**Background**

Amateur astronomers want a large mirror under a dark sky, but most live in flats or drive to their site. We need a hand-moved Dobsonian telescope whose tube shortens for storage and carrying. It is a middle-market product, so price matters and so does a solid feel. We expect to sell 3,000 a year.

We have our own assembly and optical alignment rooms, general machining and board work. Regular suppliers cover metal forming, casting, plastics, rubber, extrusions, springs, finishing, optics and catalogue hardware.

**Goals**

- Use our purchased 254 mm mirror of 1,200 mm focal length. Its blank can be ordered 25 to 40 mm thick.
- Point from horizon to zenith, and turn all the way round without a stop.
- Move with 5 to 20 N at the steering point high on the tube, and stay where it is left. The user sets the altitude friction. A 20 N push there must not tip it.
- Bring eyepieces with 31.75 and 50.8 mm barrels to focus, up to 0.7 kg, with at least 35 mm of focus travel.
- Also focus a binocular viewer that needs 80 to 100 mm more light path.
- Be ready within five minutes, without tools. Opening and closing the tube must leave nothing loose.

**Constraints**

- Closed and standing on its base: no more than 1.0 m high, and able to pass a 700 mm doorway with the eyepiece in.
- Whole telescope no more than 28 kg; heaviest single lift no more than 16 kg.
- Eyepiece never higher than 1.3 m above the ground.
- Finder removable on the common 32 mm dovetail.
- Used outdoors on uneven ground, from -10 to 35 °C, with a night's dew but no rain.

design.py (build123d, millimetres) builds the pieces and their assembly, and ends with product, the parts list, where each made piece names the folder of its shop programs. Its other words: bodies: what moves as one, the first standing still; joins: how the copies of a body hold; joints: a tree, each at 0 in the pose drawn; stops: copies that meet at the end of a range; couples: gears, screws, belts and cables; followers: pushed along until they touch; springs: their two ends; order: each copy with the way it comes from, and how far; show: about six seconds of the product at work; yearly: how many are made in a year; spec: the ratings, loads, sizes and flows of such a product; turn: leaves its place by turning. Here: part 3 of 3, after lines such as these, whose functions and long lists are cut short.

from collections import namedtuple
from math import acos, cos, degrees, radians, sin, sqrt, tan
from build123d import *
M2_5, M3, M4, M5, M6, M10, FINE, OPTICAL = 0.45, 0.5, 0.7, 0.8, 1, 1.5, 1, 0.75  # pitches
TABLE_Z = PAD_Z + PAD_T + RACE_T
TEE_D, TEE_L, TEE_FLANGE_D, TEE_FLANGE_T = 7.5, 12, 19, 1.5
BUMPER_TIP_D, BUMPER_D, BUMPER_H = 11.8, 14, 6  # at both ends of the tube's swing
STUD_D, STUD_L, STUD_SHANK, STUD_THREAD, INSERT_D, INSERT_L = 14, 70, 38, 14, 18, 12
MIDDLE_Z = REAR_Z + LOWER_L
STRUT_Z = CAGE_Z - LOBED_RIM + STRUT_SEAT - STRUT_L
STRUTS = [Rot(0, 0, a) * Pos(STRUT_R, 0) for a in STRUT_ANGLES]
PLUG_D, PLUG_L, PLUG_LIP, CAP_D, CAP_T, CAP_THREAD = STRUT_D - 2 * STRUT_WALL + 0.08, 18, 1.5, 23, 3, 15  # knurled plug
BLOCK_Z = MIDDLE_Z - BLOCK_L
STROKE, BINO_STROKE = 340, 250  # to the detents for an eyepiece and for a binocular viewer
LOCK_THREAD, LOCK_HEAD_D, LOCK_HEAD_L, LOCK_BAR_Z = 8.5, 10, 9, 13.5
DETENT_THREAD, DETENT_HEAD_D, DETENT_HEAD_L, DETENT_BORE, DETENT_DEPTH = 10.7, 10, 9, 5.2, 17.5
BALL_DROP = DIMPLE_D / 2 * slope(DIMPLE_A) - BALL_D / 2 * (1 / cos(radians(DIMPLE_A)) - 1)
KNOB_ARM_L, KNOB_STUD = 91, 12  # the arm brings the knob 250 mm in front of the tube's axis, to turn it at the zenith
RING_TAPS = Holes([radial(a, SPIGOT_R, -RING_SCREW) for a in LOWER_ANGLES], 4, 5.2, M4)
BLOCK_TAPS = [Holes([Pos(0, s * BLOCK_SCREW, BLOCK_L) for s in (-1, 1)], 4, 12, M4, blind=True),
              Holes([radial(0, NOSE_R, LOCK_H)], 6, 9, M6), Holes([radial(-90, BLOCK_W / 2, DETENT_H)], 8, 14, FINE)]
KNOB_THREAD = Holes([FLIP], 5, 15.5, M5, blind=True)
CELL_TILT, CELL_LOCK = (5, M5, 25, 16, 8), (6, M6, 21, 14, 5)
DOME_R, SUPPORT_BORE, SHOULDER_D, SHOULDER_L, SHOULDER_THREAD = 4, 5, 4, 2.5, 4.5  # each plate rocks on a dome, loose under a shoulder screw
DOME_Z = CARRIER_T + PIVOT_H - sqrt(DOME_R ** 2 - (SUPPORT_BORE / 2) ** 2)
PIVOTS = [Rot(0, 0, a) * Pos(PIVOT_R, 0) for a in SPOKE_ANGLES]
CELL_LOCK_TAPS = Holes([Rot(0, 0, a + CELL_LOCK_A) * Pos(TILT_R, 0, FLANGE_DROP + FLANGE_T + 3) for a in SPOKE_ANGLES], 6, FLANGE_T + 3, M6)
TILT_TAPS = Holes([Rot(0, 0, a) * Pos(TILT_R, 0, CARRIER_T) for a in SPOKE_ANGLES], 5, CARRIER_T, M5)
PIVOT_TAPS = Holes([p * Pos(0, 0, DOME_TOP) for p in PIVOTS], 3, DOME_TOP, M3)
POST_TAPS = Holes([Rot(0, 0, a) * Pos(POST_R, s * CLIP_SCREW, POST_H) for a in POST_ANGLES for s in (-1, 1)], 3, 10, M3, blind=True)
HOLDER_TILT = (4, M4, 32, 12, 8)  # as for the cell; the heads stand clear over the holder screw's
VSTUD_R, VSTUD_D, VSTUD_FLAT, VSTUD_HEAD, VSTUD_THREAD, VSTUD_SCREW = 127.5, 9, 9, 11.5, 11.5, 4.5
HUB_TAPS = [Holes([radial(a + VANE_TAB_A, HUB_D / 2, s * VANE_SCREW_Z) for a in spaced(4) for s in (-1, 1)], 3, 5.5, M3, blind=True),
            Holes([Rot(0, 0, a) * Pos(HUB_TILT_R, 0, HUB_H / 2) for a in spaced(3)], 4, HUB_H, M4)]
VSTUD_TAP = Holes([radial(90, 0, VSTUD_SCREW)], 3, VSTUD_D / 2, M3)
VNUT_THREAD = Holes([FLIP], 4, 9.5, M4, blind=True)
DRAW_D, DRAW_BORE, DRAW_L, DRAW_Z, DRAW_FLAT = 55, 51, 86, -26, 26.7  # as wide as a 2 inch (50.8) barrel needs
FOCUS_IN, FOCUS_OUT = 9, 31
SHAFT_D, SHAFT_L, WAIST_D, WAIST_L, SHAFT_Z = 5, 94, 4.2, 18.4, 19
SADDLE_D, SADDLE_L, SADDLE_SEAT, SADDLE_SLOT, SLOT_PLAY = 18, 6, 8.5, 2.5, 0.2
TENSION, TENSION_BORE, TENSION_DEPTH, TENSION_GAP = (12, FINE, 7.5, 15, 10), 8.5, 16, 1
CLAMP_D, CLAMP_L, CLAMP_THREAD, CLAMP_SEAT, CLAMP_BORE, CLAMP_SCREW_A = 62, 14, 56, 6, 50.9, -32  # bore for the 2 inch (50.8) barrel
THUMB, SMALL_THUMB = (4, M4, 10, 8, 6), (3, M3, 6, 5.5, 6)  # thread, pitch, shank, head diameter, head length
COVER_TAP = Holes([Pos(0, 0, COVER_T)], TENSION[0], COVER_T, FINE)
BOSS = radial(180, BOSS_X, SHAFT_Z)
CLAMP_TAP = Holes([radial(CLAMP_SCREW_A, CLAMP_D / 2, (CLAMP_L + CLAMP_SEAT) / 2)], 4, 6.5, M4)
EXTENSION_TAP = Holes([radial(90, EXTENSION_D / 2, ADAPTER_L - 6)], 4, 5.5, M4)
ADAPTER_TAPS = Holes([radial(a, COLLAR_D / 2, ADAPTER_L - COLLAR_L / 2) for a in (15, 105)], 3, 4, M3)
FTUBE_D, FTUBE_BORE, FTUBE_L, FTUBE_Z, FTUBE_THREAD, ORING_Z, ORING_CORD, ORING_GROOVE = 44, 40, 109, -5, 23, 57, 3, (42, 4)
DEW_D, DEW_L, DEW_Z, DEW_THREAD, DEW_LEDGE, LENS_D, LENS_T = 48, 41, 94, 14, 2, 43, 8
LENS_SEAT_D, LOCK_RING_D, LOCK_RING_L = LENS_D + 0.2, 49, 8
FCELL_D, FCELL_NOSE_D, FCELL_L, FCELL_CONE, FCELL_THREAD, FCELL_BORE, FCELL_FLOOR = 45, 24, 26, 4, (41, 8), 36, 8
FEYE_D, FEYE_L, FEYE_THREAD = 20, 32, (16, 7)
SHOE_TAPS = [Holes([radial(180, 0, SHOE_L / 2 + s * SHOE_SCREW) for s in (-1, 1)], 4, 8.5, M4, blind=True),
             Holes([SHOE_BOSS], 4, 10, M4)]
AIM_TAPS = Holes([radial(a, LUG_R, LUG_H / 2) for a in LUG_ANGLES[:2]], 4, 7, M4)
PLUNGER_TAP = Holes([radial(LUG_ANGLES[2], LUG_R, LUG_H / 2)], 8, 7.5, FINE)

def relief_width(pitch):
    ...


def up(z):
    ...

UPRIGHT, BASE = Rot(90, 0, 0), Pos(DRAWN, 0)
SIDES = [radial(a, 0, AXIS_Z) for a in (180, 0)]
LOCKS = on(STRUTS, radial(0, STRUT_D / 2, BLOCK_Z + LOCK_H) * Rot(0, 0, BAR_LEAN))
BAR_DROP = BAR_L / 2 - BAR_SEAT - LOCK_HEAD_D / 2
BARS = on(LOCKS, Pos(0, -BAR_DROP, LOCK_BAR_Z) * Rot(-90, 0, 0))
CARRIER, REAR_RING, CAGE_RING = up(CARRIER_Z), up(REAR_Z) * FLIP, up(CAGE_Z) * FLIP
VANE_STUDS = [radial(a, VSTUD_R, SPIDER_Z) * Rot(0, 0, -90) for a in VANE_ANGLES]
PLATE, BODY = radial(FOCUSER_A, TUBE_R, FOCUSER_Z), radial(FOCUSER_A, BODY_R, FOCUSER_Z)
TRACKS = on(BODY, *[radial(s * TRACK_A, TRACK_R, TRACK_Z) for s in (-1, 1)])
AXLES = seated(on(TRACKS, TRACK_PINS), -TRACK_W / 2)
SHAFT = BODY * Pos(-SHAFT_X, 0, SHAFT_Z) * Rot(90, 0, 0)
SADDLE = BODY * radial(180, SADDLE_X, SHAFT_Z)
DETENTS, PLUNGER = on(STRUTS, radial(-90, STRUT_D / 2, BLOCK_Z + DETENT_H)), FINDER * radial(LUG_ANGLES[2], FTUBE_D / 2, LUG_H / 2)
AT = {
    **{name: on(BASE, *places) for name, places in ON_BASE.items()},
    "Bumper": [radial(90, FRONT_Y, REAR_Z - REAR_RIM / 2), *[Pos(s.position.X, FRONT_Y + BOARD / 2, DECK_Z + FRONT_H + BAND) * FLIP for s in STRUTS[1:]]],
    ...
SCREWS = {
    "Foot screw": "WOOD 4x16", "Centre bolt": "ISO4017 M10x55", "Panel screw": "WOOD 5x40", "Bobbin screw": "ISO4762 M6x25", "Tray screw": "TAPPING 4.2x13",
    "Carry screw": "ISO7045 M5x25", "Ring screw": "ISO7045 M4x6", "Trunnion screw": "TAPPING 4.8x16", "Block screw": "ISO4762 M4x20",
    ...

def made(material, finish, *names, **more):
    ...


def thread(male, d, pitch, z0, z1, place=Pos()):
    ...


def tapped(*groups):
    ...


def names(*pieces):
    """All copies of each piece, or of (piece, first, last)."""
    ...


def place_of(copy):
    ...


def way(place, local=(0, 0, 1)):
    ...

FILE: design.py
def put(travel, *pieces, local=(0, 0, 1)):
    """One step a copy, each coming in along its own axis."""
    return [{"put": [c], "from": way(place_of(c), local), "travel": travel} for c in names(*pieces)]


def group(name, steps, direction, travel):
    return [{"group": name, "steps": steps}, {"put": ["@" + name], "from": direction, "travel": travel}]


def joint(name, kind, parent, place, **more):
    return {"name": name, "type": kind, "on": parent, "moves": name, "at": list(place.position), "axis": way(place), **more}


def pairs(first, second, how):
    """Joins the copies of one piece, in turn, to those of another."""
    a, b = names(first), names(second)
    return [[c, b[k * len(b) // len(a)], how] for k, c in enumerate(a)]

ALU, CAST, STEEL, SHEET, BRASS = "aluminium 6061-T6", "aluminium A380", "free-cutting steel 11SMnPb30", "steel DC01", "brass C360"
PIECES = {
    **made("MDF", "white paint", "Ground board", "Turntable", "Left panel", "Right panel", "Front board", "Brace"),
    **made("ABS", "#2e2e30 plastic", "Disc edging", "Ground edging", "Side edging", "Brace edging", "Front edging"),
    **made("ABS", "black plastic", "Foot", "Trunnion", "Handle grip"),
    **made("PTFE", "white plastic", "Pad"),
    **made("phenolic laminate", "white plastic", "Azimuth race"),
    **made("acetal (POM)", "white plastic", "Bobbin"),
    **made("felt", "black felt", "Friction washer", "Strut liner"),
    **made("acetal (POM)", "black plastic", "Steering knob", "Saddle", "Plunger pin"),
    **made("rubber EPDM", "black rubber", "Socket", "Mirror clip"),
    **made("cork", "cork", "Cork pad"),
    **made("foam", "black rubber", "Foam pad"),
    **made(SHEET, "black paint", "Lower shell", "Cage shell", "Tray", "Clip plate", "Support plate"),
    **made("mild steel S235", "zinc steel", "Sleeve", "Handle spacer"),
    **made("structural steel S355", "blackened steel", "Strut"),
    **made(STEEL, "zinc steel", "Handle stud"),
    **made(STEEL, "blackened steel", "Strut plug", "End cap", "Vane stud", "Cell tilt screw", "Cell lock screw", "Holder tilt screw"),
    **made("stainless steel 420", "stainless steel", "Focus shaft"),
    **made("spring steel", "steel", "Detent spring", "Tension spring"),
    **made("stainless spring steel 301", "stainless steel", "Cell spring"),
    **made("stainless spring steel 301", "black paint", "Vane"),
    **made(BRASS, "brass", "Trunnion insert"),
    **made(BRASS, "chrome", "Lock screw", "Bar ball", "Detent cap", "Tension screw", "Thumbscrew", "Small thumbscrew"),
    **made(ALU, "black anodised", "Aiming screw", "Shoe thumbscrew", folder="aiming_screw"),
    **made(CAST, "white paint", "Front ring", "Cage ring", "Middle ring", "Rear ring", inside="black paint"),
    **made(CAST, "white paint", "Focuser plate", "Focuser body", "Finder bracket"),
    **made(CAST, "black paint", "Carrier"),
    **made("aluminium 6063-T6", "white paint", "Finder shoe"),
    **made("aluminium 6063-T6", "#303436 paint", "Guide block"),
    **made("aluminium 6061-T4", "black paint", "Carry handle"),
    **made(ALU, "aluminium", "Drawtube", inside="black paint"),
    **made(ALU, "aluminium", "Roller bar"),
    **made(ALU, "white paint", "Shaft cover"),
    **made(ALU, "black anodised", "Spider hub", "Vane nut", "Secondary holder", "Focus knob", "Clamp ring", "Adapter", "Extension",
           "Finder tube", "Dew cap", "Lock ring", "Finder cell", "Knob arm"),
    **{name: {"bought": size, "finish": "blackened steel"} for name, size in SCREWS.items()},
    "Washer": {"bought": "ISO7089 M10"}, "Centre nut": {"bought": "ISO7040 M10"}, "Plate nut": {"bought": "ISO4032 M4", "finish": "blackened steel"},
    "Tommy bar": {"bought": "hardened dowel pin ISO 8734, 3 m6 x 24", "material": "stainless steel 420", "finish": "stainless steel"},
    "Roller pin": {"bought": "ground dowel pin 2 h6 x 8", "material": "stainless steel 420", "finish": "steel"},  # a slip fit in its bearing
    "Roller shim": {"bought": "shim washer 2 x 3 x 0.2", "material": "stainless steel 304", "finish": "steel"},
    "Support screw": {"bought": "shoulder screw DIN 923, M3 x 2.5", "material": "stainless steel 304", "finish": "stainless steel"},
    "Tee nut": {"bought": "four-prong T-nut M6 x 12", "material": SHEET, "finish": "blackened steel"},
    "Bumper": {"bought": f"FOOT {BUMPER_D}x{BUMPER_H}"},
    "Detent ball": {"bought": "BALL 5"}, "Plunger nut": {"bought": "ISO4035 M8x1"},
    "O-ring": {"bought": "ORING 42x3"},
    **{name: {"bought": "miniature ball bearing MR62ZZ, 2 x 6 x 2.5", "material": "bearing steel 100Cr6", "finish": "steel"} for name in ("Roller race", "Roller")},
    **{name: {"bought": "needle thrust bearing AXK 1024 with two AS 1024 washers, 10 x 24 x 4", "material": "bearing steel 100Cr6", "finish": "steel"}
       for name in ("Thrust washer", "Thrust bearing")},
    "Primary mirror": {"bought": "parabolic mirror 254 mm, f 1200, aluminised 94%", "material": "glass", "finish": "chrome", "grams": 3760},
    "Secondary mirror": {"bought": "elliptical flat mirror 64 mm, aluminised 94%", "material": "glass", "finish": "chrome", "grams": 100},
    "Objective": {"bought": "cemented achromat 43 mm, f 150", "material": "glass", "finish": "clear", "grams": 30},
    "Eyepiece": {"bought": "Plossl eyepiece 25 mm, 1.25 inch", "material": ALU, "finish": "black paint", "grams": 70},
    "Eyepiece lens": {"bought": "Plossl eyepiece 25 mm, 1.25 inch", "material": "glass", "finish": "clear", "grams": 20},
    "Finder eyepiece": {"bought": "crosshair eyepiece 17 mm, M16 x 1", "material": ALU, "finish": "black paint", "grams": 20},
}
THREADS = {
    "Handle stud": [thread(True, 10, M10, -STUD_SHANK, STUD_THREAD - STUD_SHANK)], "Trunnion insert": [thread(False, 10, M10, 0, INSERT_L)],
    "Strut plug": [thread(False, 10, M10, 0, PLUG_L)], "End cap": [thread(True, 10, M10, CAP_THREAD, relief_width(M10))],
    "Tee nut": [thread(False, 6, M6, -TEE_L, TEE_FLANGE_T)], "Support screw": [thread(True, 3, M3, -SHOULDER_THREAD, 0)], "Extension": tapped(EXTENSION_TAP),
    "Guide block": tapped(*BLOCK_TAPS), "Lock screw": [thread(True, 6, M6, 0, LOCK_THREAD - relief_width(M6))],
    "Detent cap": [thread(True, 8, FINE, 0, DETENT_THREAD - relief_width(FINE))],
    "Vane stud": [thread(True, 4, M4, VSTUD_HEAD + VSTUD_THREAD, VSTUD_HEAD + relief_width(M4)), *tapped(VSTUD_TAP)], "Vane nut": tapped(VNUT_THREAD),
    "Knob arm": [thread(True, 5, M5, KNOB_ARM_L + KNOB_STUD, KNOB_ARM_L + relief_width(M5)), *tapped(KNOB_THREAD)], "Steering knob": tapped(KNOB_THREAD),
    "Carrier": tapped(TILT_TAPS, PIVOT_TAPS, POST_TAPS), "Rear ring": tapped(RING_TAPS, CELL_LOCK_TAPS), "Spider hub": tapped(*HUB_TAPS),
    **{name: [thread(True, d, pitch, 0, shank - relief_width(pitch))]
       for name, (d, pitch, shank, *_) in {"Thumbscrew": THUMB, "Aiming screw": THUMB, "Shoe thumbscrew": THUMB, "Small thumbscrew": SMALL_THUMB,
                                           "Tension screw": TENSION, "Cell tilt screw": CELL_TILT, "Cell lock screw": CELL_LOCK,
                                           "Holder tilt screw": HOLDER_TILT}.items()},
    "Shaft cover": tapped(COVER_TAP), "Adapter": tapped(ADAPTER_TAPS), "Finder shoe": tapped(*SHOE_TAPS), "Finder bracket": tapped(AIM_TAPS, PLUNGER_TAP),
    "Drawtube": [thread(True, CLAMP_THREAD, OPTICAL, DRAW_L, DRAW_L - CLAMP_SEAT)],
    "Clamp ring": [thread(False, CLAMP_THREAD, OPTICAL, 0, CLAMP_SEAT - relief_width(OPTICAL)), *tapped(CLAMP_TAP)],
    "Finder tube": [thread(True, FTUBE_D, OPTICAL, FTUBE_L, FTUBE_L - FTUBE_THREAD), thread(False, FCELL_THREAD[0], FINE, 0, FCELL_THREAD[1] + 1)],
    "Lock ring": [thread(False, FTUBE_D, OPTICAL, 0, LOCK_RING_L)], "Dew cap": [thread(False, FTUBE_D, OPTICAL, 0, DEW_THREAD - relief_width(OPTICAL))],
    "Finder cell": [thread(True, FCELL_THREAD[0], FINE, FCELL_THREAD[1], relief_width(FINE)), thread(False, FEYE_THREAD[0], FINE, -FCELL_L, FCELL_FLOOR - FCELL_L)],
    "Finder eyepiece": [thread(True, FEYE_THREAD[0], FINE, FEYE_THREAD[1], 0)],
}

UP, DOWN, OUT = [0, 0, 1], [0, 0, -1], way(BODY)
BACK, ACROSS = (0, 0, -1), (0, 1, 0)
THREE, FOUR = (1, 2, 3), (1, 2, 3, 4)
ROCKER_STEPS = [
    {"put": ["Turntable-1"]}, *put(20, "Disc edging"), *put(10, "Azimuth race", local=BACK),
    *put(20, "Left panel", "Right panel", "Side edging", local=ACROSS), *put(20, "Front board", local=BACK), *put(10, "Front edging"),
    *put(45, ("Panel screw", 1, 12)), *put(20, "Brace", local=(1, 0, 0)), *put(20, "Brace edging", local=ACROSS), *put(45, ("Panel screw", 13, 18)),
    *put(40, "Tee nut", "Bobbin", "Bobbin screw"), *put(10, "Bumper", local=BACK),
    *put(20, "Tray", local=(1, 0, 0)), *put(20, "Tray screw"), *put(20, "Carry handle", local=ACROSS), *put(30, "Carry screw")]
CELL_STEPS = [
    {"put": ["Carrier-1"]}, *put(45, "Support plate", "Support screw", "Cork pad", "Primary mirror", "Mirror clip", "Clip plate", "Clip screw"),
    *put(15, "Cell spring", local=BACK), *put(30, "Rear ring", "Cell tilt screw", "Cell lock screw")]

FOCUSER_STEPS = [
    {"put": ["Focuser body-1"]},
    *[step for k in (1, 2) for step in group(f"track {k}", [
        {"put": [f"Roller bar-{k}"]},
        *[{"put": [f"Roller race-{n}", f"Roller-{n}"], "from": way(TRACKS[k - 1]), "travel": 10} for n in (2 * k - 1, 2 * k)],
        *[{"put": [c], "from": way(TRACKS[k - 1]), "travel": 10} for c in names(("Roller shim", 4 * k - 3, 4 * k))],
        *put(10, ("Roller pin", 2 * k - 1, 2 * k))], way(BODY, BACK), 45)],
    *put(10, "Roller bar screw", "Flange set screw"), *put(75, "Drawtube"), {"put": ["Focus shaft-1"], "from": way(BODY * BOSS), "travel": 20},
    *put(20, "Saddle", "Shaft cover", "Cover screw", "Tension spring", "Tension screw", "Focus knob", "Knob set screw", "Clamp ring")]
FINDER_STEPS = [
    {"put": ["Finder tube-1"]}, *put(60, "O-ring", "Lock ring", "Dew cap", "Objective"), *put(15, "Finder cell", "Finder eyepiece", local=BACK),
    *put(130, "Finder bracket", local=BACK), *put(20, "Aiming screw", "Plunger pin", ("Detent spring", 4)),
    *group("plunger", [{"put": ["Detent cap-4"]}, *put(10, "Plunger nut", local=BACK)], way(PLUNGER), 25)]
CAGE_STEPS = [
    {"put": ["Cage shell-1"]},
    *[step for k in FOUR for step in (
        {"group": f"vane {k}", "steps": [{"put": [f"Vane-{k}"]}, *put(10, ("Vane stud", k), local=(0, -1, 0)), *put(8, ("Vane screw", 8 + k))]},
        {"put": [f"@vane {k}"], "path": [way(VANE_STUDS[k - 1], (0, 0, -10)), [0, 0, 45]]})],
    *put(15, "Vane nut"), *put(45, "Spider hub"), *put(8, ("Vane screw", 1, 8)),
    *put(25, "Front ring", "Cage ring", ("Ring screw", 13, 22), ("Ring screw", 24), "Knob screw", "Knob arm", "Steering knob"),
    *put(15, "Focuser plate", "Plate screw", "Plate nut"), *put(15, "Finder shoe", local=(1, 0, 0)), *put(12, "Shoe screw"),
    *group("focuser", FOCUSER_STEPS, OUT, 35), *put(10, "Flange screw"),
    *group("secondary", [{"put": ["Secondary holder-1"]}, *put(10, "Foam pad", "Secondary mirror", local=BACK)], DOWN, 150),
    *put(45, "Holder screw", "Holder tilt screw")]
# The struts stand in their blocks before the cage is bolted to them, so that they slide together; the ring screw over the near bolt comes last
TUBE_STEPS = [
    {"put": ["Lower shell-1"]},
    *[step for k in (1, 2) for step in group(f"trunnion {k}", [{"put": [f"Trunnion insert-{k}"]}, *put(25, ("Trunnion", k))], way(SIDES[k - 1]), 20)],
    *put(20, "Trunnion screw", "Friction washer", "Middle ring", ("Ring screw", 1, 6)),
    *[step for k in THREE for step in group(f"block {k}", [{"put": [f"Guide block-{k}"]}, *put(10, ("Strut liner", k))], DOWN, 20)], *put(25, "Block screw"),
    *[step for k in THREE for step in group(f"strut {k}", [
        {"put": [f"Strut-{k}"]}, *put(25, ("Strut plug", 2 * k - 1, 2 * k), local=BACK), *put(50, ("Socket", k))], UP, 500)],
    *put(20, "End cap", local=BACK), *group("cage", CAGE_STEPS, UP, 30), *put(25, "Strut set screw", "Strut bolt", ("Ring screw", 23)),
    *put(20, "Detent ball", ("Detent spring", 1, 3), ("Detent cap", 1, 3)),
    *[step for k in THREE for step in (*put(15, ("Lock screw", k)), *put(25, ("Tommy bar", k), local=BACK), *put(8, ("Bar ball", 2 * k - 1, 2 * k)))],
    *group("cell", CELL_STEPS, DOWN, 70), *put(10, ("Ring screw", 7, 12))]
ORDER = [
    {"put": ["Ground board-1"]}, *put(20, "Ground edging"), *put(20, "Foot", local=BACK), *put(45, "Foot screw", "Pad", "Pad screw", ("Washer", 3), "Sleeve"),
    *group("rocker", ROCKER_STEPS, UP, 30), *put(60, ("Washer", 1), "Centre bolt"), *put(20, ("Washer", 2), "Centre nut"),
    *group("tube", TUBE_STEPS, UP, 520),
    {"put": names("Thrust washer", "Thrust bearing"), "from": way(SIDES[0]), "travel": 10}, *put(25, ("Washer", 4), "Handle spacer"),
    *[step for k in (1, 2) for step in group(f"handle {k}", [{"put": [f"Handle stud-{k}"]}, *put(80, ("Handle grip", k))], way(SIDES[k - 1]), 45)],
    *group("finder", FINDER_STEPS, UP, 220), *put(15, "Shoe thumbscrew"), *put(25, "Adapter", "Extension", "Thumbscrew"),
    {"put": names("Eyepiece", "Eyepiece lens"), "from": OUT, "travel": 30}, *put(10, "Small thumbscrew")]

LOOSE = {f"lock {k}": 180 for k in THREE}
TRAVEL = BLOCK_Z - STRUT_Z
# What is set by a screw and then left (both mirrors, spider, focuser tilt and pressure, eyepiece, adapter,
# the finder's dovetail, aim and focus) stands as set in its body, with its springs
BODIES = {
    "frame": names("Ground board"),
    "azimuth": names("Turntable", "Disc edging", "Left panel", "Right panel", "Side edging", "Front board", "Front edging", "Brace", "Brace edging",
                     "Panel screw", "Bobbin", "Bobbin screw", "Tray", "Tray screw", "Carry handle", "Carry screw", "Thrust washer",
                     "Azimuth race", "Tee nut", "Bumper", "Extension", ("Thumbscrew", 1)),
    "altitude": names("Lower shell", "Middle ring", "Rear ring", ("Ring screw", 1, 12), "Trunnion", "Trunnion insert", "Trunnion screw", "Friction washer",
                      "Guide block", "Strut liner", "Block screw", ("Detent spring", 1, 3), ("Detent cap", 1, 3), "Carrier", "Support screw",
                      "Primary mirror", "Mirror clip", "Clip plate", "Clip screw", "Cell spring", "Cell tilt screw", "Cell lock screw"),
    "cage": names("Cage shell", "Cage ring", "Front ring", ("Ring screw", 13, 24), "Strut", "Strut plug", "End cap", "Socket", "Strut bolt", "Strut set screw",
                  "Steering knob", "Knob arm", "Knob screw", "Spider hub", "Vane", "Vane stud", "Vane nut", "Vane screw", "Secondary holder", "Foam pad", "Secondary mirror",
                  "Holder screw", "Holder tilt screw", "Focuser plate", "Plate screw", "Plate nut", "Focuser body", "Flange screw", "Flange set screw",
                  "Roller bar", "Roller bar screw", "Roller pin", "Roller race", "Roller shim", "Shaft cover", "Cover screw", "Tension spring", "Tension screw",
                  "Finder shoe", "Shoe screw", "Finder bracket", "Aiming screw", "Finder tube", "O-ring", "Lock ring", "Dew cap", "Objective", "Finder cell",
                  "Finder eyepiece", "Shoe thumbscrew", "Plunger pin", "Plunger nut", ("Detent spring", 4), ("Detent cap", 4)),
    "saddle": names("Saddle"),
    "focus knob": names("Focus shaft", "Focus knob", "Knob set screw"),
    "drawtube": names("Drawtube", "Clamp ring", "Adapter", ("Thumbscrew", 2), "Small thumbscrew", "Eyepiece", "Eyepiece lens"),
    "handle 1": names(("Handle stud", 1), ("Handle grip", 1), "Thrust bearing", ("Washer", 4)),
    "handle 2": names(("Handle stud", 2), ("Handle grip", 2), "Handle spacer"),
    **{f"support {k}": names(("Support plate", k), ("Cork pad", 3 * k - 2, 3 * k)) for k in THREE},
    **{f"lock {k}": [f"Lock screw-{k}"] for k in THREE},
    **{f"bar {k}": names(("Tommy bar", k), ("Bar ball", 2 * k - 1, 2 * k)) for k in THREE},
    **{f"detent {k}": [f"Detent ball-{k}"] for k in THREE},
    **{f"roller {k}": [f"Roller-{k}"] for k in FOUR},
}
ZENITH_STOP, HORIZON_STOP = -0.75, 100.2  # the rear ring, or the far struts, meet the bumpers
KNOB_TURN = degrees(2 / WAIST_D)  # degrees of the knob for each millimetre of the drawtube

product = {
    "name": "Collapsible 254 mm Dobsonian telescope",
    "yearly": 3000,
    "pieces": {name: {**piece, **({"threads": THREADS[name]} if name in THREADS else {})} for name, piece in PIECES.items()},
    "bodies": BODIES,
    "joins": [
        ["Ground edging-1", "Ground board-1", "glue"], ["Disc edging-1", "Turntable-1", "glue"], ["Side edging-1", "Left panel-1", "glue"],
        ["Side edging-2", "Right panel-1", "glue"], *pairs("Front edging", "Front board", "glue"), *pairs("Brace edging", "Brace", "glue"),
        *pairs("Trunnion", "Trunnion insert", "overmould"), *pairs("Handle grip", "Handle stud", "overmould"), *pairs("Strut plug", "Strut", "press"),
        *pairs("Socket", "Strut", "press"),  # the rubber is stretched on
        *pairs("Bar ball", "Tommy bar", "press"), *pairs("Roller pin", "Roller bar", "glue"),  # retaining compound
        ["Bumper-1", "Front board-1", "glue"], ["Bumper-2", "Front edging-1", "glue"], ["Bumper-3", "Front edging-1", "glue"],  # self-adhesive
        *pairs("Azimuth race", "Turntable", "glue"), *pairs("Extension", "Tray", "rests"),
        *pairs("Friction washer", "Trunnion", "glue"), *pairs("Cork pad", "Support plate", "glue"), *pairs("Foam pad", "Secondary holder", "glue"),
        *pairs("Secondary mirror", "Foam pad", "glue"), *pairs("Objective", "Dew cap", "glue")],

    "joints": [
        joint("azimuth", "hinge", "frame", BASE * up(TABLE_Z)),
        # collapsed, the tube tilts too, but less far
        joint("altitude", "hinge", "azimuth", SIDES[0], range=[ZENITH_STOP, HORIZON_STOP], after={"cage": STROKE}, holds_by=["Friction washer-1", "Left panel-1"]),
        *[joint(f"handle {k}", "screw", "altitude", SIDES[k - 1], pitch=M10, range=[0, INSERT_L / M10 * 360], comes_out=True) for k in (1, 2)],
        # all three lock screws hold the cage, and liners and detents carry it while they are loose
        joint("cage", "slide", "altitude", STRUTS[0] * up(MIDDLE_Z), range=[0, TRAVEL], after=LOOSE, holds_by=["Lock screw-1", "Strut-1"]),
        *[joint(f"lock {k}", "screw", "altitude", LOCKS[k - 1], pitch=M6, range=[0, 7 * 360], comes_out=True) for k in THREE],
        *[joint(f"bar {k}", "slide", f"lock {k}", BARS[k - 1], range=[0, 2 * BAR_DROP], holds_by="hand") for k in THREE],  # they turn freely too
        *[joint(f"detent {k}", "slide", "altitude", AT["Detent ball"][k - 1], range=[-BALL_DROP, 0]) for k in THREE],
        *[joint(f"support {k}", "ball", "altitude", CARRIER * PIVOTS[k - 1] * up(DOME_Z), holds_by="load",
                range={"tilt": [-0.5, 0.5], "lean": [-0.5, 0.5], "turn": [-2, 2]}) for k in THREE],
        joint("saddle", "slide", "cage", SADDLE, range=[0, SLOT_PLAY]),
        # the sprung saddle brakes the shaft and presses it on the flat; forced past either stop, the shaft slips on the flat
        joint("focus knob", "hinge", "cage", SHAFT, range=[-FOCUS_IN * KNOB_TURN, FOCUS_OUT * KNOB_TURN], holds_by=["Tension spring-1", "Saddle-1"]),
        joint("drawtube", "slide", "cage", BODY, range=[-FOCUS_IN, FOCUS_OUT], holds_by=["Focus shaft-1", "Drawtube-1"]),
        *[joint(f"roller {k}", "hinge", "cage", AXLES[k - 1]) for k in FOUR]],
    "stops": [
        {"joint": "altitude", "at": ZENITH_STOP, "between": ["Rear ring-1", "Bumper-1"]},
        {"joint": "altitude", "at": HORIZON_STOP, "between": ["Strut-2", "Bumper-2"]},
        {"joint": "cage", "at": 0, "between": ["Socket-1", "Middle ring-1"]}, {"joint": "cage", "at": TRAVEL, "between": ["End cap-1", "Guide block-1"]},
        *[{"joint": "drawtube", "at": end, "between": ["Drawtube-1", "Focus shaft-1"]} for end in (-FOCUS_IN, FOCUS_OUT)],
        *[{"joint": f"bar {k}", "at": n * 2 * BAR_DROP, "between": [f"Bar ball-{2 * k - 1 + n}", f"Lock screw-{k}"]} for k in THREE for n in (0, 1)]],
    "couples": [
        {"follows": "drawtube", "drive": "focus knob", "ratio": 1 / KNOB_TURN, "between": ["Drawtube-1", "Focus shaft-1"], "friction": True},
        *[{"follows": f"roller {k}", "drive": "drawtube", "between": [f"Roller-{k}", "Drawtube-1"], "friction": True} for k in FOUR]],
    "followers": [{"joint": f"detent {k}", "between": [f"Detent ball-{k}", f"Strut-{k}"], "toward": -1} for k in THREE]
    + [{"joint": "saddle", "between": ["Saddle-1", "Focus shaft-1"], "toward": -1}],
    "springs": [{"copy": f"Detent spring-{k}", "from": [f"detent {k}", list(AT["Detent spring"][k - 1].position)],
                 "to": ["altitude", list((AT["Detent cap"][k - 1] * up(DETENT_DEPTH)).position)]} for k in THREE]
    + [{"copy": "Tension spring-1", "from": ["saddle", list(AT["Tension spring"][0].position)],
        "to": ["cage", list((AT["Tension screw"][0] * up(TENSION_DEPTH)).position)]}],
    "order": ORDER,
    "show": [{"move": LOOSE, "seconds": 0.5}, {"move": {"cage": STROKE}, "seconds": 1.5}, {"move": dict.fromkeys(LOOSE, 0), "seconds": 0.5},
             {"move": {"altitude": 55}, "seconds": 1.5}, {"move": {"azimuth": 70}, "seconds": 1.2}, {"move": {"focus knob": 13 * KNOB_TURN}, "seconds": 1}],
    "spec": {"grams": 26000,
             "loads": [{"on": "Steering knob-1", "newtons": 20, "way": [1, 0, 0]}],
             "work": [{"drive": "focus knob", "by": "finger", "out": "drawtube", "travel": FOCUS_IN + FOCUS_OUT, "newtons": 5}]},
}
